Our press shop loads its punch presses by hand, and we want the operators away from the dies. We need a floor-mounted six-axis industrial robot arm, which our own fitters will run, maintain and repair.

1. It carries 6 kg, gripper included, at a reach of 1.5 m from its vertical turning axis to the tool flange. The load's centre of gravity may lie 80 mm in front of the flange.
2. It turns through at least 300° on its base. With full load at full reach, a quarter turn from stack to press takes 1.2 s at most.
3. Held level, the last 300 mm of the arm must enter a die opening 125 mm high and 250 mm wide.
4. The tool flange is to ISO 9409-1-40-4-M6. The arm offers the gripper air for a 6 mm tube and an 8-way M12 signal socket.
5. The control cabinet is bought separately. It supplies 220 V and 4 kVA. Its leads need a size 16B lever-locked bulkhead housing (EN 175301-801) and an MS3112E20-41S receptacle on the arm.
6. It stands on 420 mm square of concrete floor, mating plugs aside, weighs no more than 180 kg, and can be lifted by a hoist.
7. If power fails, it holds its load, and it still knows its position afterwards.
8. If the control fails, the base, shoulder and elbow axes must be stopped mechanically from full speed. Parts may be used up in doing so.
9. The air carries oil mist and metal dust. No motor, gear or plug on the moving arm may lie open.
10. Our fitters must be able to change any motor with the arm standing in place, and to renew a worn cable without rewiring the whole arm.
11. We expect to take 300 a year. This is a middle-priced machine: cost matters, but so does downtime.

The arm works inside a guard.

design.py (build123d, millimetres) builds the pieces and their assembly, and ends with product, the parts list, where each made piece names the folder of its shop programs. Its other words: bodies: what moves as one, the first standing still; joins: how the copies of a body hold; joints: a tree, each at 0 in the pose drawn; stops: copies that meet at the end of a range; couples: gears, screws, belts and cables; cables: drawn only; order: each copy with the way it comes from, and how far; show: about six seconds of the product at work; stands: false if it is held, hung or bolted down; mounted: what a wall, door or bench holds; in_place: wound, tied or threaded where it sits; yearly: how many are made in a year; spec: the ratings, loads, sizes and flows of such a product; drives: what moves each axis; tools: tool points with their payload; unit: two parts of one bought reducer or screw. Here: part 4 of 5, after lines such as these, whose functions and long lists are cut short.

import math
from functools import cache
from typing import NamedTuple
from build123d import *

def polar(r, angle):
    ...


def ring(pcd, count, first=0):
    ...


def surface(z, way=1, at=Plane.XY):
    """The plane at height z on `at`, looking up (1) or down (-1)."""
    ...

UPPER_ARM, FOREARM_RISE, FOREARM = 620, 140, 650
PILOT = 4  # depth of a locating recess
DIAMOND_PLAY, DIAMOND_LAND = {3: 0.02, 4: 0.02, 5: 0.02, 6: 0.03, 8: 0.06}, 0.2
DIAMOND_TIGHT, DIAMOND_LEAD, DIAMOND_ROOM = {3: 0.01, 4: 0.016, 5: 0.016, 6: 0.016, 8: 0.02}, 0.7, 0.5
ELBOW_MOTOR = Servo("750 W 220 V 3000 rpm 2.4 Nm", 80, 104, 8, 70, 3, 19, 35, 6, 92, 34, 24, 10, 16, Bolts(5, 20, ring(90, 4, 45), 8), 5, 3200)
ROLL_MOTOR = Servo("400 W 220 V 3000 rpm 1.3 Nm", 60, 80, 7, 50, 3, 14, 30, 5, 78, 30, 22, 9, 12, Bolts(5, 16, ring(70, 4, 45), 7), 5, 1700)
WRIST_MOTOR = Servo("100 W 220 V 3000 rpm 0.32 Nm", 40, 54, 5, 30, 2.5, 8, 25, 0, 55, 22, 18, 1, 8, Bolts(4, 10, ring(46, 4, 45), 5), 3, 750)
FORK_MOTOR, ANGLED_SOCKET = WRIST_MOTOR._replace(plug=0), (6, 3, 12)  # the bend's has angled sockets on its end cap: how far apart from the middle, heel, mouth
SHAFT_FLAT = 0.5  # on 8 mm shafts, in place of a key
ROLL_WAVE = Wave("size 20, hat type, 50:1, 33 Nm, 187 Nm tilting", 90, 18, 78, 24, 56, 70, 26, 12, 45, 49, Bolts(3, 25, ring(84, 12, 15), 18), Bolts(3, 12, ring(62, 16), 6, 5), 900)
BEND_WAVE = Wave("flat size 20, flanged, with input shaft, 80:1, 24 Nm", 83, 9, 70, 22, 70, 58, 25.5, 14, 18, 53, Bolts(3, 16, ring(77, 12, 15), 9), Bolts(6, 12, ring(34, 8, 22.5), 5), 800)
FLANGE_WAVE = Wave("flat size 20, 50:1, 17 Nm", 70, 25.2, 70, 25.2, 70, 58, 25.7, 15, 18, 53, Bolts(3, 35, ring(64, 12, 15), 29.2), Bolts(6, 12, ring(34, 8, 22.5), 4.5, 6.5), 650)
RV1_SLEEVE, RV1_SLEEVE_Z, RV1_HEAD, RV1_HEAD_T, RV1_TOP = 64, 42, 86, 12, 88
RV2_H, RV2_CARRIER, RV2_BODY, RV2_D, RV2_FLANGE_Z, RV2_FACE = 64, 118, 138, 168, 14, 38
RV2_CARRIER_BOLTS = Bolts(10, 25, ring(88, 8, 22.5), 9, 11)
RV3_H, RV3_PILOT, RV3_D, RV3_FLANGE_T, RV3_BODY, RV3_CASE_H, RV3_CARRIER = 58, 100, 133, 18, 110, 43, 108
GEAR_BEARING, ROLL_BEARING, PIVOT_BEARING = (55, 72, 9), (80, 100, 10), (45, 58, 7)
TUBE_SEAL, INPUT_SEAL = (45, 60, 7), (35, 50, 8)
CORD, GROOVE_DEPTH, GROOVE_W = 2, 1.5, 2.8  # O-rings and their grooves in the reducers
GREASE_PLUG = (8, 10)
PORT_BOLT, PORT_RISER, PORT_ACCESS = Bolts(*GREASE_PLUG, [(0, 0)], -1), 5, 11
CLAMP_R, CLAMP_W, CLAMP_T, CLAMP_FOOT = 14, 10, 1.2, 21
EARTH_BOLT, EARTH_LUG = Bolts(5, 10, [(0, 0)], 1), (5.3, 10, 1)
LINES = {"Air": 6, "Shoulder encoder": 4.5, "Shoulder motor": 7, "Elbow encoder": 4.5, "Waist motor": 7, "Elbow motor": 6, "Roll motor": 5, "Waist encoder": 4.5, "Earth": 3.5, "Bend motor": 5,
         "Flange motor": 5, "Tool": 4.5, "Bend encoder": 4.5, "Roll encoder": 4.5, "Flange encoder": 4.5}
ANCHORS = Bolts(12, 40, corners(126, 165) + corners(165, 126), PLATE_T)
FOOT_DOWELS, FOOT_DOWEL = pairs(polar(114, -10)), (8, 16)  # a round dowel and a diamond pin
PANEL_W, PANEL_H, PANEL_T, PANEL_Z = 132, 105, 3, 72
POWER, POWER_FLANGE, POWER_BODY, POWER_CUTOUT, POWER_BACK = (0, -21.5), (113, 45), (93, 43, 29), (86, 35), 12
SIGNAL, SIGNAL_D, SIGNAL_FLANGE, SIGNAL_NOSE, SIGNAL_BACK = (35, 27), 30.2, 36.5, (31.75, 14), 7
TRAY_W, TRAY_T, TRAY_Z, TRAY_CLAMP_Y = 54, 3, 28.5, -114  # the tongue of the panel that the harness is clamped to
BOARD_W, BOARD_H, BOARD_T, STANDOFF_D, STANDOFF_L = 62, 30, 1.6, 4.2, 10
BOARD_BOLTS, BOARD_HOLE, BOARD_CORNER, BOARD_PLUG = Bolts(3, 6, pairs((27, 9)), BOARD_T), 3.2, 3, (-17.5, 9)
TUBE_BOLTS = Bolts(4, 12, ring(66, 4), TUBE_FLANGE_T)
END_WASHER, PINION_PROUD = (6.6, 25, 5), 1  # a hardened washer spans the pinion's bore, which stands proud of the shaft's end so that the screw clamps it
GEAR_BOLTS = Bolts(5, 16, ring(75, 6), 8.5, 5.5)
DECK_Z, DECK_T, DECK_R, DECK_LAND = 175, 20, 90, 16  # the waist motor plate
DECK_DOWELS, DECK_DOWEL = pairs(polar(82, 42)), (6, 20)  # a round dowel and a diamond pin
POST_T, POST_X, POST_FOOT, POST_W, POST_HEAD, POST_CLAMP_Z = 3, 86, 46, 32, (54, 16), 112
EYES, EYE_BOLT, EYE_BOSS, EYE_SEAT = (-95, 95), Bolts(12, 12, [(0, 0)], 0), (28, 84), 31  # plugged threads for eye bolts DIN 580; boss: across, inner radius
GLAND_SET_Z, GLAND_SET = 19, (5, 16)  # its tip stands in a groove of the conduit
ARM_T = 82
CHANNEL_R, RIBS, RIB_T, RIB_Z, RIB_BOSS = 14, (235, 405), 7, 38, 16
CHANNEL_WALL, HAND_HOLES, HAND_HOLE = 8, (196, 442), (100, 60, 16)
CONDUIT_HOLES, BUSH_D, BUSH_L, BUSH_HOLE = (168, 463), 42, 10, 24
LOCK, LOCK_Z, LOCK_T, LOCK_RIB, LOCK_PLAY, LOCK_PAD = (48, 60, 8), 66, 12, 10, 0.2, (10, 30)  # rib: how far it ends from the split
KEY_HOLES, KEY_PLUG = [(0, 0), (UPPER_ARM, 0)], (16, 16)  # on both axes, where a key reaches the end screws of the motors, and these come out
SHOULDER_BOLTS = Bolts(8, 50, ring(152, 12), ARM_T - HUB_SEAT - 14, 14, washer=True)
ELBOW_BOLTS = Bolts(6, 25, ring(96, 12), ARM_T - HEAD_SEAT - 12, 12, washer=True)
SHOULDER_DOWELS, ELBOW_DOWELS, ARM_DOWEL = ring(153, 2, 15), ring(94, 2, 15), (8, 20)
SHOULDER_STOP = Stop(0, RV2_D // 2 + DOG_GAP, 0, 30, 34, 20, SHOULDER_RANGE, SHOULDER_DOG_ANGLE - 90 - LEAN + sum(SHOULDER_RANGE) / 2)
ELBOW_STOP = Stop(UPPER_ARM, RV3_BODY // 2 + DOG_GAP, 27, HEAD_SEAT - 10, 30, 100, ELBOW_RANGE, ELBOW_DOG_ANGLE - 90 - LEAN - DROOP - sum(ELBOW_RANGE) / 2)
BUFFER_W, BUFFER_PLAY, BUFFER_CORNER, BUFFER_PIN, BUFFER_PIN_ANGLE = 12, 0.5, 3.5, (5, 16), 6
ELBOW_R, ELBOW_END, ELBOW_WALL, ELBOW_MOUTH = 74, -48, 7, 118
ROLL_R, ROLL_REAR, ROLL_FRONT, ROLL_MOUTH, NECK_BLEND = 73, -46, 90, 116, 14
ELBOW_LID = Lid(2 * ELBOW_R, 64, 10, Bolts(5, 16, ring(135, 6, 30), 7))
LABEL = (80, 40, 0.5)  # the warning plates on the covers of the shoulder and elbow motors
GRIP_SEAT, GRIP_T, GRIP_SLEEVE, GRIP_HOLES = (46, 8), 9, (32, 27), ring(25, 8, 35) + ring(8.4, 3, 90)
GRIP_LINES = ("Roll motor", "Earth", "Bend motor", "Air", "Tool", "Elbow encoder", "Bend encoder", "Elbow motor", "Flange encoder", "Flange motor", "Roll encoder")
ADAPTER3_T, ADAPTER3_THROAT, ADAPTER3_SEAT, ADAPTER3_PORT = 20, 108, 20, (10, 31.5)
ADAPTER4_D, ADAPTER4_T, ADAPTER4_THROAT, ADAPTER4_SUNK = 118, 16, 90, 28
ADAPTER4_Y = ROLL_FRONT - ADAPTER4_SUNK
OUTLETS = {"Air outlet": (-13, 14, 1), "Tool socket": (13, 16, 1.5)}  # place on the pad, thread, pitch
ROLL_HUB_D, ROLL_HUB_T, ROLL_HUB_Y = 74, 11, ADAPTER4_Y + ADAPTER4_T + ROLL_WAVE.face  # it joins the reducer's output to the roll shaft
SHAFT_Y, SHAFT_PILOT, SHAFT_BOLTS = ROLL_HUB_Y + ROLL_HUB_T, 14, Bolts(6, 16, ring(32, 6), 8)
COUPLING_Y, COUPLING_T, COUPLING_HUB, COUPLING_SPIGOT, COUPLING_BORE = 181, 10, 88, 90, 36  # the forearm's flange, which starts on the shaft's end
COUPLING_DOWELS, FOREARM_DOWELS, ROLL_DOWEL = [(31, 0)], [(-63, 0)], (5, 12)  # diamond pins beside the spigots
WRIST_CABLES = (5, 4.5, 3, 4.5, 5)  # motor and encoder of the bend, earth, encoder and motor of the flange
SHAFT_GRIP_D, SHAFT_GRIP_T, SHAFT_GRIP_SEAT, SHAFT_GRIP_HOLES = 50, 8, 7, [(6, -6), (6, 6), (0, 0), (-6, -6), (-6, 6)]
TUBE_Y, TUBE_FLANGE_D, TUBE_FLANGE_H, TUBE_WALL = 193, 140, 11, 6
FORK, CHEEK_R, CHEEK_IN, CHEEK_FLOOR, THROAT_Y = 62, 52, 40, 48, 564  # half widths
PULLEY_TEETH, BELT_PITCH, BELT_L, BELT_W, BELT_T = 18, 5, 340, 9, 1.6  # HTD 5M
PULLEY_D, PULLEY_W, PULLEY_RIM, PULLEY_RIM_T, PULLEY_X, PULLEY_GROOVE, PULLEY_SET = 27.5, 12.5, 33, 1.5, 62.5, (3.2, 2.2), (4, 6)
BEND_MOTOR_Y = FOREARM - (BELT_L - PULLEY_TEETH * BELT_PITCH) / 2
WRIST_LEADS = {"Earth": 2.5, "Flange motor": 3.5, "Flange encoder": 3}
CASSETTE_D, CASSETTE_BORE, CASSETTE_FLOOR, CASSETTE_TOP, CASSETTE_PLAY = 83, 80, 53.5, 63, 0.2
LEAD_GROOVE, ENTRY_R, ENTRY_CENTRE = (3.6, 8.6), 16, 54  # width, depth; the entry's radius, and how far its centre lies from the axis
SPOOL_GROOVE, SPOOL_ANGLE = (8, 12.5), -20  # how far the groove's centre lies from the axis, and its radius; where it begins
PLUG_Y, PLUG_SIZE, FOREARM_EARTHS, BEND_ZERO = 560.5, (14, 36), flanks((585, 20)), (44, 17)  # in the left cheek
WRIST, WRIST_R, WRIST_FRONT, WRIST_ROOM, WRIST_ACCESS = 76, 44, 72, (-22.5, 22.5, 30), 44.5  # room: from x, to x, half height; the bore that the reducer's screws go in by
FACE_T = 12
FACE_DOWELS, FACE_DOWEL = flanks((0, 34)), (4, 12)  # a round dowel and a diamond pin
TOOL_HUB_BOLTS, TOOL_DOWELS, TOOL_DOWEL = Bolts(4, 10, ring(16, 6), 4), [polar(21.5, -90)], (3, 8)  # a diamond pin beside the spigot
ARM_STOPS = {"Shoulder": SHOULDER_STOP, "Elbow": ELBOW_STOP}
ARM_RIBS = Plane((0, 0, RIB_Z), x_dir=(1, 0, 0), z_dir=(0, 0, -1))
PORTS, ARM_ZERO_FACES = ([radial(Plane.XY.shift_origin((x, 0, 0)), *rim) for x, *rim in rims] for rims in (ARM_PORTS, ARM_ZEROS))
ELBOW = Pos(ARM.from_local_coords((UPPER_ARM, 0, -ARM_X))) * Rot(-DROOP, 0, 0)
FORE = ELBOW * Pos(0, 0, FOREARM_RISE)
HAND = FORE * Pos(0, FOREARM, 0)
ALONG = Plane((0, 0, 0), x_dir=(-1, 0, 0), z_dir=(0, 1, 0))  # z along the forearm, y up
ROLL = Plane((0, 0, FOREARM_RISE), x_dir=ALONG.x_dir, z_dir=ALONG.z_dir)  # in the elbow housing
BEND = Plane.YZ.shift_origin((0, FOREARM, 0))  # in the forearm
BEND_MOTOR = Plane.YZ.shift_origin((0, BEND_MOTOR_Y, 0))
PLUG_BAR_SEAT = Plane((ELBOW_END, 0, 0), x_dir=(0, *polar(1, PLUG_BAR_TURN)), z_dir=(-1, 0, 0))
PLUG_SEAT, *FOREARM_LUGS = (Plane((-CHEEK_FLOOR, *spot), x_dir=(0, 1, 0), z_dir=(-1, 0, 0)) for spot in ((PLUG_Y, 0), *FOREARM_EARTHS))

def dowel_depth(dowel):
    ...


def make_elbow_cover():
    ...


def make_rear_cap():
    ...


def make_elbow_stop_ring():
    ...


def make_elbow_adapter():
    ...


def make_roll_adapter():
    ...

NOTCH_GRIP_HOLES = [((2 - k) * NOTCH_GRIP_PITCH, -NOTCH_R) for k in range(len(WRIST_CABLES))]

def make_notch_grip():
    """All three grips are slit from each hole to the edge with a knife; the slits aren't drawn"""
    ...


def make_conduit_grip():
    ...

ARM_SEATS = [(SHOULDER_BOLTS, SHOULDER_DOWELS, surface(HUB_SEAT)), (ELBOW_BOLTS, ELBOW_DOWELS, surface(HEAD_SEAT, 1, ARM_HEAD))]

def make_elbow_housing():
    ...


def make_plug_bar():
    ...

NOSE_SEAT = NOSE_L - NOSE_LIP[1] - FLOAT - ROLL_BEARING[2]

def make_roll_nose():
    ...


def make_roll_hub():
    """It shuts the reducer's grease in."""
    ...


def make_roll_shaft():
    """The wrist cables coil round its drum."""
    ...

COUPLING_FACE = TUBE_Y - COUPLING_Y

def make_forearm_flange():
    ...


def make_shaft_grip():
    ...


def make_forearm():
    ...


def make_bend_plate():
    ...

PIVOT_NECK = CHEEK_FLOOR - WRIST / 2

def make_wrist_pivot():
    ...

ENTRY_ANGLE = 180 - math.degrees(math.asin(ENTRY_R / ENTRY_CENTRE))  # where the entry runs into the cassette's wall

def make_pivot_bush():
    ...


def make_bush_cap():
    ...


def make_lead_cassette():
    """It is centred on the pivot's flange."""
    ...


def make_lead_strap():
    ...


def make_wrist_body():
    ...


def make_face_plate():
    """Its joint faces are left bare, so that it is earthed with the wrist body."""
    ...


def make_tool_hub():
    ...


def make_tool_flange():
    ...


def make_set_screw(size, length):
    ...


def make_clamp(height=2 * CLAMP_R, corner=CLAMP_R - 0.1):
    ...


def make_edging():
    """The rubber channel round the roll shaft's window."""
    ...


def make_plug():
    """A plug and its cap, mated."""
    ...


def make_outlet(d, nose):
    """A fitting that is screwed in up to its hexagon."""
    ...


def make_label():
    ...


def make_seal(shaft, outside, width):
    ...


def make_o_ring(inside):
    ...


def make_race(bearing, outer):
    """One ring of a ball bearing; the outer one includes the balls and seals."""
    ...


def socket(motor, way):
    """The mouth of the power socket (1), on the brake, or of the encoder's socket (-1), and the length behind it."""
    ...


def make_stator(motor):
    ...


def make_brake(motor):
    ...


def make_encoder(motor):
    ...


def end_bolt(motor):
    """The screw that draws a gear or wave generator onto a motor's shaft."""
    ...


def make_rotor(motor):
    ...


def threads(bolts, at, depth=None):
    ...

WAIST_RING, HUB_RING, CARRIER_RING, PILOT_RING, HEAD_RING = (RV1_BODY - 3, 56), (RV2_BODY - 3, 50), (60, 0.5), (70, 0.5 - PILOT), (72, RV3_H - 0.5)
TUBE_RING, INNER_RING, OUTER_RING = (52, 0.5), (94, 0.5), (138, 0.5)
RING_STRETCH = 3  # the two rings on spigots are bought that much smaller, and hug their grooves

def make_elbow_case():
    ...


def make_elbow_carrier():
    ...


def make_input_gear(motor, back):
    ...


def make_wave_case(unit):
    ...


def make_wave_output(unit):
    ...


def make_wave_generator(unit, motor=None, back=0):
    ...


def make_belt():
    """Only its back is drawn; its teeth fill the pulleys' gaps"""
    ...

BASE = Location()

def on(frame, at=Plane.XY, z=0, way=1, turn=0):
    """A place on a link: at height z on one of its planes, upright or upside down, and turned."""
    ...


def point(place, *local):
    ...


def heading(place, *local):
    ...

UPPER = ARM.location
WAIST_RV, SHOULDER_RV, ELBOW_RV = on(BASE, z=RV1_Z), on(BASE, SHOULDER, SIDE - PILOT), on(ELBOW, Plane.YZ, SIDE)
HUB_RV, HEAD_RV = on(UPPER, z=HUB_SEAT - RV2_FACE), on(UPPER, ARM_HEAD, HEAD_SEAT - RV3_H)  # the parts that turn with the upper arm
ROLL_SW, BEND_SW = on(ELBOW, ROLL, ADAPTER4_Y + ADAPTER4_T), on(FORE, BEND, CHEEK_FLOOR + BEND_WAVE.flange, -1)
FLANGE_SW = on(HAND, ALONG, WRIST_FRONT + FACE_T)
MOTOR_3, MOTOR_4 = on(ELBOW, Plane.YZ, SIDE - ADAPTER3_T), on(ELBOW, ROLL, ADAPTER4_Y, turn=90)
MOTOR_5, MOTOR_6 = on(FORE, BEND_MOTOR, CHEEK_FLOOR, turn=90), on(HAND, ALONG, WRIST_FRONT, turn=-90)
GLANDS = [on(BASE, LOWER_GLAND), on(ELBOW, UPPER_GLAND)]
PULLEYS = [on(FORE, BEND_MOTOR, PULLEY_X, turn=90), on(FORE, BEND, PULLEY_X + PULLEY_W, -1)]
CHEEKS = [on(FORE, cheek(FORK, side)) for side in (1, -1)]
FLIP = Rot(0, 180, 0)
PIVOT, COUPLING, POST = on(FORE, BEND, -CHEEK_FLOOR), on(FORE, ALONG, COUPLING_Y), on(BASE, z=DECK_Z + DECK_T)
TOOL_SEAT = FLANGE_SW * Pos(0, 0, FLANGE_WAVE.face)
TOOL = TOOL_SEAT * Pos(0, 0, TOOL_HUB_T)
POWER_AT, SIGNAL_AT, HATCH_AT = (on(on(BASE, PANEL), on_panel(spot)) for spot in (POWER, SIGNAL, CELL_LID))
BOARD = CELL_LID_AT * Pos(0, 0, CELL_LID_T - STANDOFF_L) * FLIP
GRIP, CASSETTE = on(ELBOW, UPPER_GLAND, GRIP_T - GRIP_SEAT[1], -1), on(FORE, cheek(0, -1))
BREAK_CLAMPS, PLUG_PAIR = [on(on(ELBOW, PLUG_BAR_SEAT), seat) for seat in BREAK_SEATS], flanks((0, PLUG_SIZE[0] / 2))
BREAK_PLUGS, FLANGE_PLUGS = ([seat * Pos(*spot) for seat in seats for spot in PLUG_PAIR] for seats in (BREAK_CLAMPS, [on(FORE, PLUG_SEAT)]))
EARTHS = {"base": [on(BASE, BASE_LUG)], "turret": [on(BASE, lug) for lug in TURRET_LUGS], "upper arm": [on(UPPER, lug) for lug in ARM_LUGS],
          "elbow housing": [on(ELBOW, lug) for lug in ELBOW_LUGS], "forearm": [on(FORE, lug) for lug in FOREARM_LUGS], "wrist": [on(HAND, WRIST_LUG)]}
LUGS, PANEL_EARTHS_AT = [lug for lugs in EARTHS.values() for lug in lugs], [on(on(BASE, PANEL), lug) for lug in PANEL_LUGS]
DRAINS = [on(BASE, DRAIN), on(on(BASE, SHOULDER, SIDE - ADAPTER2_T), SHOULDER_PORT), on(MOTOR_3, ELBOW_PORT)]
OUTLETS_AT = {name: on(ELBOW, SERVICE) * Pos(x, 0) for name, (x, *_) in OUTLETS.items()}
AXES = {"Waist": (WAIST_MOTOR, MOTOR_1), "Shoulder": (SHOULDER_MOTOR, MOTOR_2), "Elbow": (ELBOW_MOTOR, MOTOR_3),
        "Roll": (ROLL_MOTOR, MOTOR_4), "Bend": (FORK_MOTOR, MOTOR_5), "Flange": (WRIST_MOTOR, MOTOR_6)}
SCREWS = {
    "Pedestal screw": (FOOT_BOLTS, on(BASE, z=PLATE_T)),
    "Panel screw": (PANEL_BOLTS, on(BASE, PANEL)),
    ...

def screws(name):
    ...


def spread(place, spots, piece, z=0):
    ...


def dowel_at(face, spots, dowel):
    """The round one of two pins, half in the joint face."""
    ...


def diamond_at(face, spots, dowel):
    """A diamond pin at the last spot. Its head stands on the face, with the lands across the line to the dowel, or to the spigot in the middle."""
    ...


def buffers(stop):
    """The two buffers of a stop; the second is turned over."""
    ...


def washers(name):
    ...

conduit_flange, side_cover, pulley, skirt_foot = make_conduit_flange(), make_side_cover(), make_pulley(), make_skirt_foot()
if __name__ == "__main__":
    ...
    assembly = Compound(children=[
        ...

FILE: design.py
        *[diamond_at(on(UPPER, seat) * FLIP, [(-x, y) for x, y in spots], ARM_DOWEL) for _, spots, seat in ARM_SEATS],  # Arm diamond pin
        *[dowel_at(on(UPPER, stop.seat), [spot], BUFFER_PIN) for stop in ARM_STOPS.values() for spot in stop.pins],  # Buffer pin
        *buffers(SHOULDER_STOP),  # Shoulder buffer
        *buffers(ELBOW_STOP),  # Elbow buffer
        *washers("Shoulder screw"),  # Shoulder washer
        *washers("Elbow screw"),  # Elbow washer
        *spread(on(UPPER, ARM_RIBS), [(x, 0) for x in RIBS], make_clamp()),  # Cable clamp
        *[on(UPPER, port, PORT_BOLT.grip) * make_set_screw(*GREASE_PLUG) for port in PORTS],  # Arm grease plug
        *spread(UPPER, KEY_HOLES, make_set_screw(*KEY_PLUG), ARM_T),  # Key plug
        ELBOW * make_elbow_housing(),  # Elbow housing-1
        GRIP * make_conduit_grip(),  # Conduit grip-1
        on(ELBOW, PLUG_BAR_SEAT) * make_plug_bar(),  # Plug bar-1
        *[place * make_plug() for place in BREAK_PLUGS],  # Break plug
        *[place * make_clamp(PLUG_SIZE[0], 1) for place in BREAK_CLAMPS],  # Break clamp
        OUTLETS_AT["Air outlet"] * make_outlet(OUTLETS["Air outlet"][1], 12),  # Air outlet-1
        OUTLETS_AT["Tool socket"] * make_outlet(OUTLETS["Tool socket"][1], 14),  # Tool socket-1
        MOTOR_3 * make_elbow_adapter(),  # Elbow adapter-1
        MOTOR_3 * Pos(0, 0, PILOT) * make_seal(*INPUT_SEAL),  # Input seal-2
        MOTOR_3 * make_stator(ELBOW_MOTOR),  # Elbow stator-1
        MOTOR_3 * make_rotor(ELBOW_MOTOR),  # Elbow rotor-1
        MOTOR_3 * make_brake(ELBOW_MOTOR),  # Elbow brake-1
        MOTOR_3 * make_encoder(ELBOW_MOTOR),  # Elbow encoder-1
        ELBOW_RV * make_elbow_case(),  # Elbow reducer case-1
        ELBOW_RV * Pos(0, 0, RV3_FLANGE_T) * make_elbow_stop_ring(),  # Elbow stop ring-1
        HEAD_RV * make_elbow_carrier(),  # Elbow reducer carrier-1
        ELBOW_RV * make_input_gear(ELBOW_MOTOR, ADAPTER3_T),  # Elbow reducer input-1
        ELBOW_RV * Pos(0, 0, PILOT_RING[1]) * make_o_ring(PILOT_RING[0]),  # Elbow case O-ring-1
        HEAD_RV * Pos(0, 0, HEAD_RING[1]) * make_o_ring(HEAD_RING[0]),  # Elbow carrier O-ring-1
        on(ELBOW, Plane.YZ, ELBOW_END, -1) * make_elbow_cover(),  # Elbow cover-1
        on(ELBOW, Plane.YZ, ELBOW_END - ELBOW_LID.height, -1) * make_label(),  # Elbow warning-1
        on(ELBOW, ROLL, ROLL_REAR, -1) * make_rear_cap(),  # Rear cap-1
        on(ELBOW, ROLL, ADAPTER4_Y) * make_roll_adapter(),  # Roll adapter-1
        on(ELBOW, ROLL, ADAPTER4_Y) * make_notch_grip(),  # Notch grip-1
        MOTOR_4 * make_stator(ROLL_MOTOR),  # Roll stator-1
        MOTOR_4 * make_rotor(ROLL_MOTOR),  # Roll rotor-1
        MOTOR_4 * make_brake(ROLL_MOTOR),  # Roll brake-1
        MOTOR_4 * make_encoder(ROLL_MOTOR),  # Roll encoder-1
        ROLL_SW * make_wave_case(ROLL_WAVE),  # Roll reducer case-1
        ROLL_SW * make_wave_output(ROLL_WAVE),  # Roll reducer output-1
        ROLL_SW * Rot(0, 0, 90) * make_wave_generator(ROLL_WAVE, ROLL_MOTOR, ADAPTER4_T),  # Roll wave generator-1
        on(ELBOW, ROLL, ROLL_FRONT) * make_roll_nose(),  # Roll nose-1
        on(ELBOW, ROLL, ROLL_FRONT + NOSE_SEAT) * make_race(ROLL_BEARING, True),  # Roll bearing outer ring-1
        on(ELBOW, ROLL, ROLL_FRONT + NOSE_SEAT) * make_race(ROLL_BEARING, False),  # Roll bearing inner ring-1
        on(FORE, ALONG, ROLL_HUB_Y) * make_roll_hub(),  # Roll hub-1
        on(FORE, ALONG, SHAFT_Y) * make_roll_shaft(),  # Roll shaft-1
        on(FORE, ALONG, SHAFT_Y) * make_edging(),  # Window edging-1
        COUPLING * make_shaft_grip(),  # Shaft grip-1
        COUPLING * make_forearm_flange(),  # Forearm flange-1
        diamond_at(COUPLING, COUPLING_DOWELS, ROLL_DOWEL),  # Roll dowel-1
        diamond_at(on(COUPLING, z=COUPLING_FACE), FOREARM_DOWELS, ROLL_DOWEL),  # Roll dowel-2
        FORE * make_forearm(),  # Forearm-1
        *[place * side_cover for place in CHEEKS],  # Side cover
        on(FORE, BEND_MOTOR, CHEEK_FLOOR) * make_bend_plate(),  # Bend motor plate-1
        MOTOR_5 * make_stator(FORK_MOTOR),  # Bend stator-1
        MOTOR_5 * make_rotor(FORK_MOTOR),  # Bend rotor-1
        MOTOR_5 * make_brake(FORK_MOTOR),  # Bend brake-1
        MOTOR_5 * make_encoder(FORK_MOTOR),  # Bend encoder-1
        *[place * pulley for place in PULLEYS],  # Pulley
        *[place * Pos(WRIST_MOTOR.shaft / 2 - SHAFT_FLAT + PULLEY_SET[1], 0, PULLEY_W / 2) * Rot(0, 90, 0) * make_set_screw(*PULLEY_SET) for place in PULLEYS],  # Pulley set screw
        on(FORE, BEND, PULLEY_X + (PULLEY_W - BELT_W) / 2) * Pos((BEND_MOTOR_Y - FOREARM) / 2, 0) * make_belt(),  # Belt-1
        BEND_SW * make_wave_case(BEND_WAVE),  # Bend reducer case-1
        BEND_SW * make_wave_output(BEND_WAVE),  # Bend reducer output-1
        BEND_SW * make_wave_generator(BEND_WAVE),  # Bend wave generator-1
        PIVOT * make_wrist_pivot(),  # Wrist pivot-1
        CASSETTE * make_lead_cassette(),  # Lead cassette-1
        on(CASSETTE, z=CASSETTE_TOP) * make_lead_strap(),  # Lead strap-1
        CASSETTE * make_pivot_bush(),  # Pivot bush-1
        on(CASSETTE, z=CASSETTE_TOP) * make_bush_cap(),  # Bush cap-1
        *[place * make_plug() for place in FLANGE_PLUGS],  # Flange plug
        on(FORE, PLUG_SEAT) * make_clamp(PLUG_SIZE[0], 1),  # Plug clamp-1
        PIVOT * Pos(0, 0, PIVOT_NECK) * make_race(PIVOT_BEARING, False),  # Pivot bearing inner ring-1
        PIVOT * Pos(0, 0, PIVOT_NECK) * make_race(PIVOT_BEARING, True),  # Pivot bearing outer ring-1
        HAND * make_wrist_body(),  # Wrist body-1
        on(HAND, ALONG, WRIST_FRONT) * make_face_plate(),  # Face plate-1
        dowel_at(on(HAND, ALONG, WRIST_FRONT), FACE_DOWELS, FACE_DOWEL),  # Face plate dowel-1
        diamond_at(on(HAND, ALONG, WRIST_FRONT), FACE_DOWELS, FACE_DOWEL),  # Face plate diamond pin-1
        MOTOR_6 * make_stator(WRIST_MOTOR),  # Flange stator-1
        MOTOR_6 * make_rotor(WRIST_MOTOR),  # Flange rotor-1
        MOTOR_6 * make_brake(WRIST_MOTOR),  # Flange brake-1
        MOTOR_6 * make_encoder(WRIST_MOTOR),  # Flange encoder-1
        FLANGE_SW * make_wave_case(FLANGE_WAVE),  # Flange reducer case-1
        FLANGE_SW * make_wave_output(FLANGE_WAVE),  # Flange reducer output-1
        FLANGE_SW * Rot(0, 0, -90) * make_wave_generator(FLANGE_WAVE, WRIST_MOTOR, FACE_T),  # Flange wave generator-1
        TOOL_SEAT * make_tool_hub(),  # Tool hub-1
        diamond_at(TOOL, TOOL_DOWELS, TOOL_DOWEL),  # Tool dowel-1
        TOOL * make_tool_flange(),  # Tool flange-1
        *screws("Pedestal screw"),  # Pedestal screw
        *screws("Panel screw"),  # Panel screw
        *screws("Stop screw"),  # Stop screw
        *screws("Earth screw"),  # Earth screw
        *screws("Panel earth screw"),  # Panel earth screw
        *screws("Power socket screw"),  # Power socket screw
        *screws("Socket screw"),  # Socket screw
        *screws("Battery lid screw"),  # Battery lid screw
        *screws("Waist clamp screw"),  # Waist clamp screw
        *screws("Board screw"),  # Board screw
        *screws("Skirt screw"),  # Skirt screw
        *screws("Tab screw"),  # Tab screw
        *screws("Tube screw"),  # Tube screw
        *screws("Waist carrier screw"),  # Waist carrier screw
        *screws("Waist case screw"),  # Waist case screw
        *screws("Gear screw"),  # Gear screw
        *screws("Waist plate screw"),  # Waist plate screw
        *screws("Post screw"),  # Post screw
        *screws("Turret cover screw"),  # Turret cover screw
        *screws("Shoulder carrier screw"),  # Shoulder carrier screw
        *screws("Shoulder adapter screw"),  # Shoulder adapter screw
        *screws("Shoulder dog screw"),  # Shoulder dog screw
        *screws("Shoulder cover screw"),  # Shoulder cover screw
        *screws("Lower flange screw"),  # Lower flange screw
        *screws("Shoulder screw"),  # Shoulder screw
        *screws("Channel screw"),  # Channel screw
        *screws("Clamp screw"),  # Clamp screw
        *screws("Conduit lock screw"),  # Conduit lock screw
        *screws("Elbow screw"),  # Elbow screw
        *screws("Elbow case screw"),  # Elbow case screw
        *screws("Elbow dog screw"),  # Elbow dog screw
        *screws("Elbow cover screw"),  # Elbow cover screw
        *screws("Upper flange screw"),  # Upper flange screw
        *screws("Plug bar screw"),  # Plug bar screw
        *screws("Break clamp screw"),  # Break clamp screw
        *screws("Roll adapter screw"),  # Roll adapter screw
        *screws("Roll case screw"),  # Roll case screw
        *screws("Nose screw"),  # Nose screw
        *screws("Cap screw"),  # Cap screw
        *screws("Roll hub screw"),  # Roll hub screw
        *screws("Roll shaft screw"),  # Roll shaft screw
        *screws("Forearm flange screw"),  # Forearm flange screw
        *screws("Forearm screw"),  # Forearm screw
        *screws("Bend case screw"),  # Bend case screw
        *screws("Bend plate screw"),  # Bend plate screw
        *screws("Pivot screw"),  # Pivot screw
        *screws("Strap screw"),  # Strap screw
        *screws("Pivot bush screw"),  # Pivot bush screw
        *screws("Bush cap screw"),  # Bush cap screw
        *screws("Plug clamp screw"),  # Plug clamp screw
        *screws("Side cover screw"),  # Side cover screw
        *screws("Wrist screw"),  # Wrist screw
        *screws("Face plate screw"),  # Face plate screw
        *screws("Flange case screw"),  # Flange case screw
        *screws("Tool hub screw"),  # Tool hub screw
        *screws("Tool flange screw"),  # Tool flange screw
        *screws("Waist motor screw"),  # Waist motor screw
        *screws("Shoulder motor screw"),  # Shoulder motor screw
        *screws("Elbow motor screw"),  # Elbow motor screw
        *screws("Roll motor screw"),  # Roll motor screw
        *screws("Bend motor screw"),  # Bend motor screw
        *screws("Flange motor screw"),  # Flange motor screw
        *screws("Waist end screw"),  # Waist end screw
        *screws("Shoulder end screw"),  # Shoulder end screw
        *screws("Elbow end screw"),  # Elbow end screw
        *screws("Roll end screw"),  # Roll end screw
        *screws("Flange end screw"),  # Flange end screw
    ])

# ---------------------------------------------------------------- harness

BUNDLE = dict(zip(LINES, ring(21, 10) + ring(8.4, 5)))
WRIST_LINES = ("Bend motor", "Bend encoder", "Earth", "Flange encoder", "Flange motor")
BREAK_LINES = ("Bend motor", "Bend encoder", "Flange encoder", "Flange motor")
TUNNEL_Z, CORNER_R, CORNER_END, ARCH_Z = TRAY_Z + TRAY_T + CLAMP_R, 44, (2, 78), 340  # the bundle dips in the well, for a wide corner into the tube; y and z of its end

# The wrist cables' coil round the roll shaft: radius, y of its first and last turn, and where each cable lies in it (outward, forward)
COIL_R, COIL_Y, COIL_LAY = 40, (123, 151), [(3, -3), (-3, -3), (0, 0), (3, 3), (-3, 3)]
SPIRAL_R, SPIRAL_TURNS = 37, 2.5  # the wrist leads' spiral
# Where the lines pass in the elbow housing, from the roll axis: behind the conduit's grip, and from the break plugs to the notch
FROM_GRIP = {
    "Air": [(40, 38, 22), (27, 29, 31)],
    "Tool": [(41, 44, 17), (25, 40, 30)],
    "Earth": [(62, 27, 17), (32, -64, -1), (31, -66, -12)],
    "Roll motor": [(47, 8, -16), (53, -4, -19), (57, -14, -16)],
    "Roll encoder": [(38, 21, 9), (49, -11, 11), (54, -21, 8)],
    "Elbow motor": [(52, 29, 0), (25, 20, -35)],
    "Elbow encoder": [(53, 33, -9), (30, 29, -25)],
    "Bend motor": [(44, 33, -24), (-2, -17, -75), (-18, -29, -92)],
    "Bend encoder": [(68, 28, -4), (23, 5, -59), (-9, -15, -80)],
    "Flange motor": [(43, 24, -12), (-4, -25, -77), (-19, -31, -87)],
    "Flange encoder": [(55, 26, 7), (23, -1, -49), (6, -10, -75)],
}
TO_NOTCH = {
    "Bend motor": [(-36, 46, -119), (-33, 40, -111), (-12, 36, -59)],
    "Bend encoder": [(-24, 41, -118), (-22, 37, -109), (-5, 43, -58)],
    "Earth": [(0, 7, -41)],
    "Flange encoder": [(-11, 35, -134), (-7, 26, -110), (-7, 24, -100)],
    "Flange motor": [(-38, 49, -145), (-2, 45, -119), (9, 31, -72)],
}
# Where they pass in the left cheek, from the bend axis: up to their plugs, and from the pivot bush's groove into the wrist body
TO_CHEEK = {
    "Bend motor": [(-30, -178, -8), (-34, -168, -8)],
    "Bend encoder": [(-31, -176, 7), (-35, -166, 7)],
    "Earth": [(-32, -151, 21), (-56, -90, 19)],
    "Flange encoder": [(-37, -162, 15), (-52, -131, 13)],
    "Flange motor": [(-20, -186, -10), (-51, -134, -14)],
}
THROUGH_BUSH = {
    "Earth": [(-35, -9, 0), (-25, -12, 3), (-11, -24, 10)],
    "Flange motor": [(-52, -7, 0), (-42, -6, -4)],
    "Flange encoder": [(-47, -7, -6)],
}
# The conduits' loops: x, and the way from the flange toward the hole in the arm
LOWER_LOOP = [(170, 0, 0), (300, 46, 40), (362, 180, 93), (300, 314, 138), (226, None, 165)]
UPPER_LOOP = [(112, 0, 0), (226, 24, 32), (310, 165, 88), (272, 260, 135), (226, None, 160)]


def station(body, frame, where, way=None):
    return body, Vector(point(frame, *where)), Vector(heading(frame, *way)) if way else None


def via(body, frame, places):
    """Stations whose headings follow from their neighbours."""
    return [station(body, frame, place) for place in places]


def joined(before, after, late=0):
    """Two runs, with an S-bend between them, whose middle lies `late` further on."""
    (body, start, way), (_, end, on_way) = before[-1], after[0]
    chord, mean = (end - start).normalized(), (way + on_way).normalized()
    return [*before, (body, (start + end) / 2 + mean * late, chord * 2 * chord.dot(mean) - mean), *after]


def loop(rows, gland, hole, body):
    """A conduit's path, in the plane through its two ends; the third number of a row is its heading."""
    start, end = gland.position, Vector(point(UPPER, hole, 0, ARM_T))
    across = Vector(0, end.Y - start.Y, end.Z - start.Z)
    return [(body if k < 2 else "upper arm", Vector(x, start.Y, start.Z) + (across if way is None else across.normalized() * way),
             Vector(polar(1, angle)[0], 0, 0) + across.normalized() * polar(1, angle)[1]) for k, (x, way, angle) in enumerate(rows)]


def laid(stations, across, a, b):
    """One cable of a bundle that follows the stations without twisting."""
    out, before = [], stations[0][2]
    for body, where, way in stations:
        if (turn := before.cross(way)).length > 1e-6:
            across = across.rotate(Axis((0, 0, 0), turn), before.get_angle(way))
        out.append((body, where + across * a + way.cross(across) * b, way))
        before = way
    return out


def into_plug(body, axis, side):
    """The end of a cable in its motor's power plug (side 1) or encoder plug (side -1)."""
    motor, place = AXES[axis]
    return station(body, on(place, socket(motor, side)[0]), (0, 0, 0), (0, 0, -1))


def terminal(body, lug, angle, way):
    """The barrel of a ring terminal, at that angle round its screw; the lead leaves it (1) or arrives (-1)."""
    return station(body, lug, (*polar(EARTH_LUG[1] / 2, angle), 2), (*polar(way, angle), 0.2 * way))


def in_line(body, plug, end, way):
    """The rear (-1) or front (1) end of an in-line plug; the cable leaves it (1) or arrives (-1)."""
    side, length = PLUG_SIZE
    return station(body, plug, (end * length / 2, 0, side / 2), (end * way, 0, 0))


def stations(body, frame, *rows):
    return [station(body, frame, *row) for row in rows]


def round_roll(body, r, angle, y, inward=0, along=0):
    """A station that heads clockwise round the roll axis."""
    (x, z), (u, w), (du, dw) = polar(r, angle), polar(1, angle - 90), polar(-inward, angle)
    return station(body, FORE, (x, y, z), (u + du, along, w + dw))


LOWER_CONDUIT = loop(LOWER_LOOP, GLANDS[0], CONDUIT_HOLES[0], "turret")
UPPER_CONDUIT = loop(UPPER_LOOP, GLANDS[1], CONDUIT_HOLES[1], "elbow housing")
# In the corner under the tube, which twists but doesn't flex, each line keeps a radius of 7 diameters
DROP_X, DROP_Z = POST_X + CLAMP_R, DECK_Z + DECK_T + POST_CLAMP_Z
RISER = [*stations("base", BASE, *(((0, TRAY_CLAMP_Y + y, TUNNEL_Z), (0, 1, 0)) for y in (-CLAMP_W / 2, CLAMP_W / 2)),
                   ((0, CORNER_END[0] - CORNER_R, CORNER_END[1] - CORNER_R), (0, 1, 0)), ((0, *CORNER_END), (0, 0, 1))),
         *stations("turret", BASE, ((0, 0, ARCH_Z), (0, 0, 1)), ((DROP_X / 2, 0, ARCH_Z + DROP_X / 2), (1, 0, 0)), ((DROP_X, 0, ARCH_Z), (0, 0, -1)), ((DROP_X, 0, DROP_Z - 8), (0, 0, -1)))]
ARM_BEND = LOCK_Z - LOCK_T - RIB_Z + CLAMP_R  # the bundle's radius between a conduit's end and the saddles
ARM_RUN = [*RISER, station("turret", BASE, (DROP_X, 7, 240), (0, 0, -1)), station("turret", GLANDS[0], (0, 0, -8), (0, 0, 1)), *LOWER_CONDUIT,
           *stations("upper arm", UPPER, ((CONDUIT_HOLES[0], 0, LOCK_Z - LOCK_T), (0, 0, -1)), ((CONDUIT_HOLES[0] + ARM_BEND, 0, RIB_Z - CLAMP_R), (1, 0, 0)))]
ARM_ON = [*stations("upper arm", UPPER, ((CONDUIT_HOLES[1] - ARM_BEND, 0, RIB_Z - CLAMP_R), (1, 0, 0)), ((CONDUIT_HOLES[1], 0, LOCK_Z - LOCK_T), (0, 0, 1))),
          *((body, where, -way) for body, where, way in UPPER_CONDUIT[::-1])]
BREAKS, CHEEK_PLUGS = dict(zip(BREAK_LINES, BREAK_PLUGS)), dict(zip(("Flange motor", "Flange encoder"), FLANGE_PLUGS))


def bundled(line, trunk):
    return laid(trunk, Vector(1, 0, 0), *BUNDLE[line])


def from_base(line, trunk):
    """A line from its socket along a trunk."""
    a, b = BUNDLE[line]
    if line == "Air" or "motor" in line:
        return [station("base", POWER_AT, (2 * a, -4 - b, -PANEL_T - POWER_BACK), (0, 0, -1)), *bundled(line, trunk)]
    return joined([station("base", SIGNAL_AT, (0.9 * a, -3 - 0.7 * b, -PANEL_T - SIGNAL_BACK), (0, 0, -1))], bundled(line, trunk), 0.2 * a - 0.4 * b)


def gripped(line):
    """Through the grip behind the upper flange, and on into the elbow housing."""
    spot = GRIP_HOLES[GRIP_LINES.index(line)]
    return stations("elbow housing", GRIP, *(((*spot, z), (0, 0, 1)) for z in (0, GRIP_T))) + via("elbow housing", FORE, FROM_GRIP[line])


def to_elbow(line):
    return joined(from_base(line, ARM_RUN + ARM_ON), gripped(line))


def coil(line):
    """From the elbow housing to the left cheek. Between its two grips a wrist cable lies in 2.7 loose turns; the roll's 210 degrees each way wind them in to radius 33, or out to 51."""
    k = WRIST_LINES.index(line)
    (x, z), (out, on_by), (gx, gz) = NOTCH_GRIP_HOLES[k], COIL_LAY[k], SHAFT_GRIP_HOLES[k]
    angles = range(-180, -1021, -60)
    y = lambda angle: COIL_Y[0] + (COIL_Y[1] - COIL_Y[0]) * (angle - angles[0]) / (angles[-1] - angles[0]) + on_by
    return [*via("elbow housing", FORE, TO_NOTCH[line]), *stations("elbow housing", FORE, ((-x, ADAPTER4_Y - 2, z), (0, 1, 0)), ((-x, ROLL_FRONT, z), (0, 1, 0))),
            *(round_roll("elbow housing" if angle > -590 else "forearm", COIL_R + out, angle, y(angle), along=0.05) for angle in angles[:-1]),
            round_roll("forearm", COIL_R + 7 + out, 58, COIL_Y[1] - 1 + on_by, inward=0.2, along=0.05), round_roll("forearm", 25, 19 - 2.3 * out, COIL_Y[1] + 0.5 + on_by, inward=3.8, along=1.2),
            *stations("forearm", FORE, ((-gx, COUPLING_Y - 1, gz), (0, 1, 0)), ((-gx, TUBE_Y + 20, gz), (0, 1, 0))), *via("forearm", HAND, TO_CHEEK[line])]


def wrist_lead(line):
    """From the cassette's snout into the wrist body. A lead is free over 470 mm, in 2.5 turns; the bend's 130 degrees each way leave 35 more before it lies on bush or wall."""
    sizes, (shift, radius) = list(WRIST_LEADS.values()), SPOOL_GROOVE
    k = list(WRIST_LEADS).index(line)
    z = CASSETTE_TOP - LEAD_GROOVE[1] * (sum(sizes[k:]) - sizes[k] / 2) / sum(sizes)
    count = round(6 * SPIRAL_TURNS)
    sweep = SPOOL_ANGLE - 360 * math.floor(SPIRAL_TURNS) - ENTRY_ANGLE

    def on_arc(body, centre, r, angle, way):
        return station(body, CASSETTE, (*(c + p for c, p in zip(centre, polar(r, angle))), z), (*polar(1, angle + 90 * way), 0))

    return [*(on_arc("forearm", polar(ENTRY_CENTRE, ENTRY_ANGLE), ENTRY_R, angle, 1) for angle in (-94, ENTRY_ANGLE - 180)),
            *(on_arc("forearm" if step < count / 2 else "wrist", (0, 0), SPIRAL_R + (shift + radius - SPIRAL_R) * step / count, ENTRY_ANGLE + sweep * step / count, -1) for step in range(1, count)),
            *(on_arc("wrist", polar(shift, SPOOL_ANGLE), radius, SPOOL_ANGLE - angle, -1) for angle in (0, 60, 120)), *via("wrist", HAND, THROUGH_BUSH[line])]


def route(axis, side):
    """The motor cable (side 1) or the encoder cable (side -1) of an axis, from plug to plug: each of its lengths, with its diameter."""
    line = f"{axis} {'motor' if side > 0 else 'encoder'}"
    if axis == "Waist":
        way = stations("turret", BASE, ((100 - 3 * side, -42, 262 + 4 * side), (0, -1, 0)), ((100 - 4 * side, -80, 305 - 5 * side), (0, -0.2, 1)))
        return [(LINES[line], from_base(line, RISER) + way + [into_plug("turret", axis, side)])]
    if axis == "Shoulder":
        way = stations("turret", BASE, ((72, 45 + 4 * side, 258 + 4 * side), (-1, 0.6, 0)), ((-52 + 14 * side, 52, 325), (-0.35, 0, 1)))
        return [(LINES[line], from_base(line, RISER) + way + [into_plug("turret", axis, side)])]
    if axis in ("Elbow", "Roll"):
        return [(LINES[line], to_elbow(line) + [into_plug("elbow housing", axis, side)])]
    main, on_from = to_elbow(line) + [in_line("elbow housing", BREAKS[line], -1, -1)], [in_line("elbow housing", BREAKS[line], 1, 1)] + coil(line)
    if axis == "Bend":
        return [(LINES[line], main), (LINES[line], on_from + [into_plug("forearm", axis, side)])]
    return [(LINES[line], main), (LINES[line], on_from + [in_line("forearm", CHEEK_PLUGS[line], -1, -1)]),
            (WRIST_LEADS[line], joined([in_line("forearm", CHEEK_PLUGS[line], 1, 1)], wrist_lead(line)) + [into_plug("wrist", axis, side)])]


def service(line, outlet):
    """The gripper's air or signals, over the roll motor to their outlet."""
    return to_elbow(line) + [station("elbow housing", OUTLETS_AT[outlet], (0, 0, -10), (0, 0, 1))]


def earth(body, k, angle, way):
    return terminal(body, EARTHS[body][k], angle, way)


EARTH_RUN = bundled("Earth", ARM_RUN + ARM_ON)
# The earth leads, from lug to lug. The loop in the box lets the panel be drawn out; in the arm each lead passes a saddle before it turns back to its lug
EARTH_LEADS = [
    (LINES["Earth"], [station("base", POWER_AT, (38, -9, -PANEL_T - POWER_BACK), (0, 0, -1)), *via("base", BASE, [(44, -145, 61)]), station("base", PANEL_EARTHS_AT[2], (0, -6, 1), (0, 0, -1))]),
    (LINES["Earth"], [terminal("base", PANEL_EARTHS_AT[0], 0, 1), *via("base", BASE, [(-21, -166, 74), (-44, -162, 81), (-50, -153, 93)]), earth("base", 0, 120, -1)]),
    (LINES["Earth"], [station("base", PANEL_EARTHS_AT[1], (0, -6, 1), (0, 0, 1)), *via("base", BASE, [(32, -158, 70), (20, -143, 63)]), *EARTH_RUN[:len(RISER)],
                      *via("turret", BASE, [(96, -28, 279), (103, -37, 283)]), earth("turret", 0, 215, -1)]),
    (LINES["Earth"], [earth("turret", 1, 200, 1), *via("turret", BASE, [(102, -16, 285), (97, -13, 275)]), *EARTH_RUN[len(RISER):len(ARM_RUN)],
                      *via("upper arm", UPPER, [(237, 5, 35), (244, -2, 38), (234, -28, 34)]), earth("upper arm", 0, 35, -1)]),
    (LINES["Earth"], [earth("upper arm", 1, 145, 1), *via("upper arm", UPPER, [(407, -29, 34), (393, -4, 38), (404, 5, 35)]),
                      *joined(EARTH_RUN[len(ARM_RUN):], gripped("Earth")), earth("elbow housing", 0, 250, -1)]),
    (WRIST_CABLES[2], [earth("elbow housing", 1, 90, 1), *coil("Earth"), earth("forearm", 0, 180, -1)]),
    (WRIST_LEADS["Earth"], [earth("forearm", 1, -110, 1), *wrist_lead("Earth"), earth("wrist", 0, 60, -1)]),
]
# Slack enough to draw the lid out and change the cell
BATTERY_LEAD = [station("base", BOARD, (*BOARD_PLUG, BOARD_T), (0, 0, 1)), *via("base", BASE, [(-9, -137, 91), (7, -131, 79), (26, -140, 98)]),
                station("base", SIGNAL_AT, (-10, 6, -PANEL_T - SIGNAL_BACK), (0, 0, 1))]


def cable(d, finish, stations):
    through = []
    for k, (body, where, way) in enumerate(stations):
        if way is None:
            before, after = where - stations[k - 1][1], stations[k + 1][1] - where
            way = (before / before.length ** 2 + after / after.length ** 2).normalized()
        through.append([body, [round(v, 2) for v in where], [round(v, 4) for v in way]])
    return {"d": d, "finish": finish, "through": through}


# ---------------------------------------------------------------- product

ORANGE, BLACK = "#e2661c paint", "black paint"
X, Y, Z, FORWARD = [1, 0, 0], [0, 1, 0], [0, 0, 1], heading(FORE, 0, 1, 0)
COUNTS = {"Floor anchor": len(ANCHORS.spots), "Standoff": 2, "Grease plug": 2, "Drain plug": len(DRAINS), "Arm grease plug": len(PORTS), "Key plug": len(KEY_HOLES), "Eye plug": 2,
          "Waist clamp": 2, "Conduit bush": 2, "Cable clamp": 2, "Earth lug": len(LUGS + PANEL_EARTHS_AT), "Side cover": 2, "Channel cover": 2, "Flange plug": 2,
          "Conduit end": 2, "Conduit lock": 4, "Arm dowel": 2, "Arm diamond pin": 2, "Shoulder washer": len(SHOULDER_BOLTS.spots), "Elbow washer": len(ELBOW_BOLTS.spots), "Break plug": len(BREAK_PLUGS), "Break clamp": len(BREAK_CLAMPS),
          "Shoulder buffer": 2, "Elbow buffer": 2, "Buffer pin": 4,
          **{name: len(bolts.spots) * len(faces) for name, (bolts, *faces) in SCREWS.items()}}


def copies(names):
    """All the copies of the pieces named, or the one that a name ends with."""
    return [copy for name in names.split(", ") for copy in ([name] if name[-1].isdigit() else [f"{name}-{k + 1}" for k in range(COUNTS.get(name, 1))])]


def back(way):
    return [-v for v in way]


def put(names, way=None, travel=0):
    step = {"put": [names] if names[0] == "@" else copies(names)}
    return {**step, "from": way, "travel": travel} if way else step


def fasten(name):
    """A step for each face that a set of screws closes."""
    bolts, *faces = SCREWS[name]
    count = len(bolts.spots)
    return [{"put": copies(name)[k * count:(k + 1) * count], "from": heading(place, 0, 0, 1), "travel": bolts.length + bolts.sunk + 5} for k, place in enumerate(faces)]


def lugs(body):
    """The earth lugs of a link, and their screws."""
    return ", ".join(f"Earth {part}-{LUGS.index(lug) + 1}" for part in ("lug", "screw") for lug in EARTHS[body])


def fit_lugs(body, way, travel):
    first = LUGS.index(EARTHS[body][0])
    return [step for k in range(first, first + len(EARTHS[body])) for step in (put(f"Earth lug-{k + 1}", way, travel), fasten("Earth screw")[k])]


def close_lock(k):
    """A half of a split flange goes in by the hand hole, up beside the conduit's end, and sideways onto it."""
    hole, side = CONDUIT_HOLES[k // 2], 1 if k % 2 else -1
    moves = [(0, 4 * side, 0), (0, 0, RIB_Z - LOCK_Z - 2), (math.copysign(10, HAND_HOLES[k // 2] - hole), -19 * side, 0), (0, 0, -RIB_Z)]
    return {"put": [f"Conduit lock-{k + 1}"], "path": [[round(v, 3) for v in (UPPER * Pos(*move)).position - UPPER.position] for move in moves]}


def group(name, *steps):
    return {"group": name, "steps": list(steps)}


def made(name, material, finish):
    return {name: {"folder": name.lower().replace(" ", "_"), "material": material, "finish": finish}}


def bought(name, what, finish=None, grams=None, tapped_holes=None, material=None):
    words = {"bought": what, "finish": finish, "material": material, "grams": grams, "threads": tapped_holes}
    return {name: {key: value for key, value in words.items() if value}}


def servo(axis):
    motor = AXES[axis][0]
    what = f"AC servo motor {motor.square} frame, {motor.rating}, oil seal, thermal protector, 24 V brake, 23-bit absolute encoder, {'angled' if motor is FORK_MOTOR else 'round'} sockets ({axis.lower()})"
    return (bought(f"{axis} stator", what, "black paint", 0.6 * motor.grams) | bought(f"{axis} rotor", what, "steel", 0.22 * motor.grams, threads(end_bolt(motor), surface(motor.shaft_l)))
            | bought(f"{axis} brake", what, "dark grey paint", 0.13 * motor.grams) | bought(f"{axis} encoder", what, "#b02020 plastic", 0.05 * motor.grams))


def strain_wave(axis, unit):
    what = f"strain wave reducer {unit.rating}, with cross roller output bearing"
    return (bought(f"{axis} reducer case", what, "blackened steel", 0.55 * unit.grams) | bought(f"{axis} wave generator", what, "steel", 0.12 * unit.grams)
            | bought(f"{axis} reducer output", what, "steel", 0.33 * unit.grams, threads(unit.output_bolts, surface(unit.face))))


def bearing(name, number, sizes, grams):
    what = f"deep groove ball bearing {number}-2RS, {sizes[0]} x {sizes[1]} x {sizes[2]}"
    return bought(f"{name} bearing inner ring", what, "steel", 0.35 * grams) | bought(f"{name} bearing outer ring", what, "steel", 0.65 * grams)


def lip_seal(name, sizes):
    return bought(name, "radial shaft seal {} x {} x {} NBR".format(*sizes), "black rubber", round(sizes[1] / 5), material="rubber NBR")


def stretched_ring(name, groove):
    return bought(name, f"O-ring {groove - RING_STRETCH} x {CORD} NBR 70, stretched onto {groove}", "black rubber", round(groove / 80, 1), material="rubber NBR")


def diamond_pin(name, dowel):
    d, depth = dowel[0], dowel_depth(dowel)
    what = f"diamond locating pin {d} x {2 * depth - DIAMOND_ROOM:g}, hardened and ground: shank p6, {depth:g} long, head {d - DIAMOND_PLAY[d]:g} with lands of {DIAMOND_LAND * d:g}"
    return bought(name, what, "steel", round(d * d * depth / 100, 1), material="bearing steel 100Cr6")


def outlet_thread(name):
    _, d, pitch = OUTLETS[name]
    return [{"male": True, "d": d, "pitch": pitch, "from": [0, 0, 0], "to": [0, 0, -10]}]


def motor(axis):
    return f"{axis} stator, {axis} rotor, {axis} brake, {axis} encoder"


def fixed(axis):
    return f"{axis} stator, {axis} brake, {axis} encoder, {axis} motor screw"


def hinge(name, on_body, moves, place, way, limits=None):
    return {"name": name, "type": "hinge", "on": on_body, "moves": moves, "at": point(place, 0, 0, 10), "axis": way, **({"range": limits} if limits else {})}


def drive(axis, rated, peak, speed):
    return {"joint": axis.lower(), "by": copies(f"{axis} stator, {axis} rotor"), "rated": rated, "peak": peak, "speed": speed, "brake": True}


WAIST_REDUCER = "hollow cycloidal reducer size 50C, 32.54:1, 490 Nm, with angular main bearings"
SHOULDER_REDUCER = "cycloidal reducer size 42, 121:1, 412 Nm, with angular main bearings"
ELBOW_REDUCER = "cycloidal reducer size 25, 121:1, 245 Nm, with angular main bearings"
IN_LINE = "in-line connector, 9 ways, keyed and latched, 600 V 5 A, with a metal shell that carries the cable's shield on"
SADDLE, DOUBLE_SADDLE = "two-hole saddle clamp 28, steel", "two-hole double saddle clamp 2 x 14, steel"
WARNING = "warning plate {} x {} x {}, anodised aluminium, self-adhesive: ".format(*LABEL) + "Arm can fall! Hang the {} in a hoist's sling before you loosen this motor"
# Upper arm, elbow housing, forearm and wrist body are solution treated and aged to T6 before they are machined
CAST, BAR, STEEL, GEAR_STEEL, ACETAL = "aluminium A356", "aluminium 6061-T6", "steel C45", "case-hardening steel 16MnCr5", "acetal (POM)"

product = {
    "name": "Six-axis industrial robot arm, 6 kg, 1.5 m",
    "yearly": 300,
    "pieces": {
        **made("Floor plate", "mild steel S235", BLACK), **made("Pedestal", "cast iron", BLACK), **made("Connector panel", "mild steel S235", BLACK),
        **made("Battery board", "FR4", "green"), **made("Right skirt", "steel DC01", ORANGE), **made("Left skirt", "steel DC01", ORANGE), **made("Skirt foot", "steel DC01", ORANGE),
        **made("Cable tube", STEEL, "blackened steel"), **made("Turret", "cast iron", ORANGE), **made("Centre gear", GEAR_STEEL, "steel"), **made("Pinion", GEAR_STEEL, "steel"),
        **made("Waist motor plate", BAR, "aluminium"), **made("Turret cover", CAST, ORANGE), **made("Shoulder adapter", STEEL, "blackened steel"), **made("Shoulder cover", CAST, ORANGE),
        **made("Conduit flange", BAR, "aluminium"), **made("Upper arm", CAST, ORANGE), **made("Channel cover", "aluminium 5052-H32", ORANGE), **made("Elbow housing", CAST, ORANGE),
        **made("Elbow adapter", BAR, "aluminium"), **made("Elbow cover", CAST, ORANGE), **made("Rear cap", CAST, ORANGE), **made("Roll adapter", BAR, "aluminium"),
        **made("Roll nose", BAR, ORANGE), **made("Roll shaft", STEEL, "blackened steel"), **made("Forearm flange", STEEL, ORANGE), **made("Forearm", CAST, ORANGE), **made("Side cover", CAST, ORANGE),
        **made("Bend motor plate", BAR, "aluminium"), **made("Pulley", BAR, "aluminium"), **made("Wrist pivot", STEEL, "blackened steel"), **made("Wrist body", CAST, ORANGE),
        **made("Face plate", BAR, "aluminium"), **made("Tool hub", STEEL, "blackened steel"), **made("Tool flange", STEEL, "steel"),
        **made("Stop block", STEEL, "blackened steel"), **made("Stop pin", STEEL, "blackened steel"), **made("Harness tray", "mild steel S235", BLACK), **made("Battery lid", "mild steel S235", BLACK),
        **made("Harness post", "mild steel S235", "zinc steel"), **made("Tube bush", ACETAL, "white plastic"), **made("Pivot bush", ACETAL, "white plastic"),
        **made("Notch grip", "rubber NBR", "black rubber"), **made("Shaft grip", "rubber NBR", "black rubber"), **made("Conduit grip", "rubber NBR", "black rubber"),
        **made("Panel gasket", "foam", "black rubber"), **made("Lid gasket", "foam", "black rubber"), **made("Plug bar", "mild steel S235", "zinc steel"), **made("Roll hub", STEEL, "blackened steel"),
        **made("Lead cassette", ACETAL, "white plastic"), **made("Lead strap", "stainless steel 304", "steel"), **made("Bush cap", "stainless steel 304", "steel"),
        **made("Shoulder dog", STEEL, "blackened steel"), **made("Elbow stop ring", STEEL, "blackened steel"),
        **made("Shoulder buffer", "TPU", "black plastic"), **made("Elbow buffer", "TPU", "black plastic"),
        **servo("Waist"), **servo("Shoulder"), **servo("Elbow"), **servo("Roll"), **servo("Bend"), **servo("Flange"),
        **bought("Waist reducer case", WAIST_REDUCER, "steel", 6000),
        **bought("Waist reducer carrier", WAIST_REDUCER, "steel", 7800, threads(TUBE_BOLTS, surface(0, -1))),
        **bought("Waist reducer input", WAIST_REDUCER, "steel", 800, threads(GEAR_BOLTS, surface(RV1_TOP))),
        **bought("Shoulder reducer case", SHOULDER_REDUCER, "steel", 3000, threads(SHOULDER_BOLTS, surface(RV2_FACE))),
        **bought("Shoulder reducer carrier", SHOULDER_REDUCER, "steel", 3300, threads(RV2_CARRIER_BOLTS, surface(0, -1))),
        **bought("Shoulder reducer input", SHOULDER_REDUCER, "steel", 350),
        **bought("Elbow reducer case", ELBOW_REDUCER, "steel", 1500),
        **bought("Elbow reducer carrier", ELBOW_REDUCER, "steel", 2300, threads(ELBOW_BOLTS, surface(RV3_H))),
        **bought("Elbow reducer input", ELBOW_REDUCER, "steel", 350),
        **strain_wave("Roll", ROLL_WAVE), **strain_wave("Bend", BEND_WAVE), **strain_wave("Flange", FLANGE_WAVE),
        **bearing("Gear", 6811, GEAR_BEARING, 83), **bearing("Roll", 6816, ROLL_BEARING, 150), **bearing("Pivot", 6809, PIVOT_BEARING, 40),
        **lip_seal("Tube seal", TUBE_SEAL), **lip_seal("Input seal", INPUT_SEAL),
        **{f"{name} O-ring": {"bought": f"ORING {inside}x{CORD}"} for name, (inside, _) in
           {"Tube": TUBE_RING, "Pedestal inner": INNER_RING, "Pedestal outer": OUTER_RING, "Shoulder carrier": CARRIER_RING, "Elbow case": PILOT_RING, "Elbow carrier": HEAD_RING}.items()},
        **stretched_ring("Waist O-ring", WAIST_RING[0]), **stretched_ring("Shoulder case O-ring", HUB_RING[0]),
        **bought("Belt", f"toothed belt HTD {BELT_L}-5M-{BELT_W}", "black rubber", 12, material="rubber CR"),
        **bought("Stop sleeve", "polyurethane buffer sleeve 16 x 24 x 14, 90 Shore A", "black rubber", 4, material="TPU"),
        **bought("Power socket", "modular bulkhead connector size 16B with flange gasket, keyed, leading earth: 6 contacts of 40 A, 25 of 10 A, air 6 mm", "black paint", 330),
        **bought("Signal socket", "box receptacle MS3112E20-41S with flange gasket, keyed, bayonet, 41 contacts", "black paint", 45),
        **bought("Flange plug", IN_LINE, "zinc steel", 18), **bought("Break plug", IN_LINE, "zinc steel", 18),
        **bought("Air outlet", "bulkhead push-in union for 6 mm tube, M14 x 1", "zinc steel", 25, outlet_thread("Air outlet")),
        **bought("Tool socket", "bulkhead feed-through socket M12, 8 ways, keyed, 30 V 2 A, M16 x 1.5", "zinc steel", 20, outlet_thread("Tool socket")),
        # Only the eye of the terminal is drawn
        **bought("Earth lug", "protective earth ring terminal M5, serrated, tinned copper", "zinc steel", 0.5, material="copper"),
        # Their rubber linings, which squeeze the cables, are left out
        **bought("Cable clamp", SADDLE, "zinc steel", 10), **bought("Waist clamp", SADDLE, "zinc steel", 10),
        **bought("Plug clamp", DOUBLE_SADDLE, "zinc steel", 8), **bought("Break clamp", DOUBLE_SADDLE, "zinc steel", 8),
        **bought("Conduit end", "end of the corrugated conduit 38, PA6", "black plastic", 6, material="PA6"),
        **bought("Conduit lock", "half of a split flange for 38 mm corrugated conduit, with locking ribs", "black plastic", 11, material="PA6"),
        **bought("Conduit bush", "rubber grommet 42 for 38 mm corrugated conduit", "black rubber", 6, material="rubber NBR"),
        **bought("Window edging", "rubber edge channel for 4 mm walls, cut to length", "black rubber", 1, material="rubber NBR"),
        **bought("Cover seal", "self-adhesive closed-cell foam strip, cut to length", "black rubber", 2, material="foam"),
        **bought("Shoulder warning", WARNING.format("upper arm"), "#e8b800 paint", 4), **bought("Elbow warning", WARNING.format("forearm"), "#e8b800 paint", 4),
        # The arm's washers are hardened, 300 HV
        "Shoulder washer": {"bought": f"ISO7089 M{SHOULDER_BOLTS.size}", "finish": "blackened steel"}, "Elbow washer": {"bought": f"ISO7089 M{ELBOW_BOLTS.size}", "finish": "blackened steel"},
        **bought("Pinion washer", "shaft end washer {} x {} x {}, hardened steel, 45 HRC".format(*END_WASHER), "blackened steel", 18),
        **bought("Floor anchor", "wedge anchor M12 with nut", "zinc steel", 45),
        **bought("Standoff", f"STANDOFF M3x{STANDOFF_L}"),
        **{name: {"bought": "ISO2338 {}x{}".format(*sizes)} for name, sizes in {"Pedestal dowel": FOOT_DOWEL, "Waist plate dowel": DECK_DOWEL, "Face plate dowel": FACE_DOWEL,
                                                                                      "Arm dowel": ARM_DOWEL, "Buffer pin": BUFFER_PIN}.items()},
        **diamond_pin("Pedestal diamond pin", FOOT_DOWEL), **diamond_pin("Waist plate diamond pin", DECK_DOWEL), **diamond_pin("Arm diamond pin", ARM_DOWEL),
        **diamond_pin("Face plate diamond pin", FACE_DOWEL), **diamond_pin("Roll dowel", ROLL_DOWEL), **diamond_pin("Tool dowel", TOOL_DOWEL),
        **{name: {"bought": "ISO4026 M{}x{}".format(*sizes)} for name, sizes in {"Grease plug": GREASE_PLUG, "Drain plug": GREASE_PLUG, "Arm grease plug": GREASE_PLUG, "Key plug": KEY_PLUG,
                                                                                       "Conduit set screw": GLAND_SET, "Pulley set screw": PULLEY_SET}.items()},
        # With eye bolts in place of these, the robot hangs level when its upper arm leans forward over them
        "Eye plug": {"bought": f"ISO4026 M{EYE_BOLT.size}x{EYE_BOLT.length}", "finish": ORANGE},
        # Cap screws are class 12.9. All screws are set with thread locker, which also seals those that reach into grease
        **{name: {"bought": f"{bolts.kind} M{bolts.size}x{bolts.length}", "finish": "blackened steel"} for name, (bolts, *_) in SCREWS.items()},
    },
    "bodies": {
        "base": copies("Floor plate"),

        "turret": copies("Turret, Eye plug, Waist reducer case, Waist O-ring, Waist case screw, Gear bearing outer ring, Waist motor plate, Waist plate dowel, Waist plate diamond pin, Waist plate screw, Grease plug, "
                         f"Harness post, Post screw, Waist clamp-2, Waist clamp screw-3, Waist clamp screw-4, Cover seal, Drain plug-2, {lugs('turret')}, "
                         f"Tube seal, {fixed('Waist')}, Turret cover, Turret cover screw, Shoulder adapter, Shoulder adapter screw, Shoulder dog, Shoulder dog screw, Input seal-1, {fixed('Shoulder')}, "
                         "Shoulder reducer carrier, Shoulder carrier O-ring, Shoulder carrier screw, Shoulder cover, Shoulder cover screw, Shoulder warning, Conduit flange-1, Conduit set screw-1, Lower flange screw"),
        "centre gear": copies("Centre gear, Waist reducer input, Gear screw, Gear bearing inner ring"),
        "waist rotor": copies("Waist rotor, Pinion, Pinion washer, Waist end screw"),
        "shoulder rotor": copies("Shoulder rotor, Shoulder reducer input, Shoulder end screw"),
        "upper arm": copies("Upper arm, Shoulder reducer case, Shoulder case O-ring, Shoulder screw, Channel cover, Channel screw, Conduit bush, Cable clamp, Clamp screw, "
                            f"Conduit end, Conduit lock, Conduit lock screw, {lugs('upper arm')}, Arm grease plug, Key plug, Elbow reducer carrier, Elbow carrier O-ring, Elbow screw, "
                            "Shoulder washer, Elbow washer, Arm dowel, Arm diamond pin, Buffer pin, Shoulder buffer, Elbow buffer"),
        "elbow housing": copies(f"Elbow housing, Elbow adapter, Input seal-2, {fixed('Elbow')}, Elbow reducer case, Elbow case O-ring, Elbow case screw, Elbow cover, Elbow cover screw, Elbow warning, Rear cap, Cap screw, "
                                f"Conduit flange-2, Conduit set screw-2, Upper flange screw, Roll adapter, Roll adapter screw, {fixed('Roll')}, Roll reducer case, Roll case screw, "
                                f"Roll nose, Nose screw, Roll bearing outer ring, Notch grip, Drain plug-3, {lugs('elbow housing')}, Air outlet, Tool socket, "
                                "Conduit grip, Plug bar, Plug bar screw, Break plug, Break clamp, Break clamp screw, Elbow stop ring, Elbow dog screw"),
        "elbow rotor": copies("Elbow rotor, Elbow reducer input, Elbow end screw"),
        "roll rotor": copies("Roll rotor, Roll wave generator, Roll end screw"),
        "forearm": copies(f"Forearm, Roll shaft, Roll reducer output, Roll bearing inner ring, Roll shaft screw, Forearm screw, Side cover, Side cover screw, Bend motor plate, Bend plate screw, {fixed('Bend')}, "
                          "Belt, Bend reducer case, Bend case screw, Wrist pivot, Pivot screw, Pivot bearing inner ring, Window edging, Shaft grip, Forearm flange, Forearm flange screw, "
                          f"Roll hub, Roll hub screw, Roll dowel-1, Roll dowel-2, Flange plug, Plug clamp, Plug clamp screw, Lead cassette, Lead strap, Strap screw, {lugs('forearm')}"),
        "bend rotor": copies("Bend rotor, Pulley-1, Pulley set screw-1"),
        "bend input": copies("Bend wave generator, Pulley-2, Pulley set screw-2"),
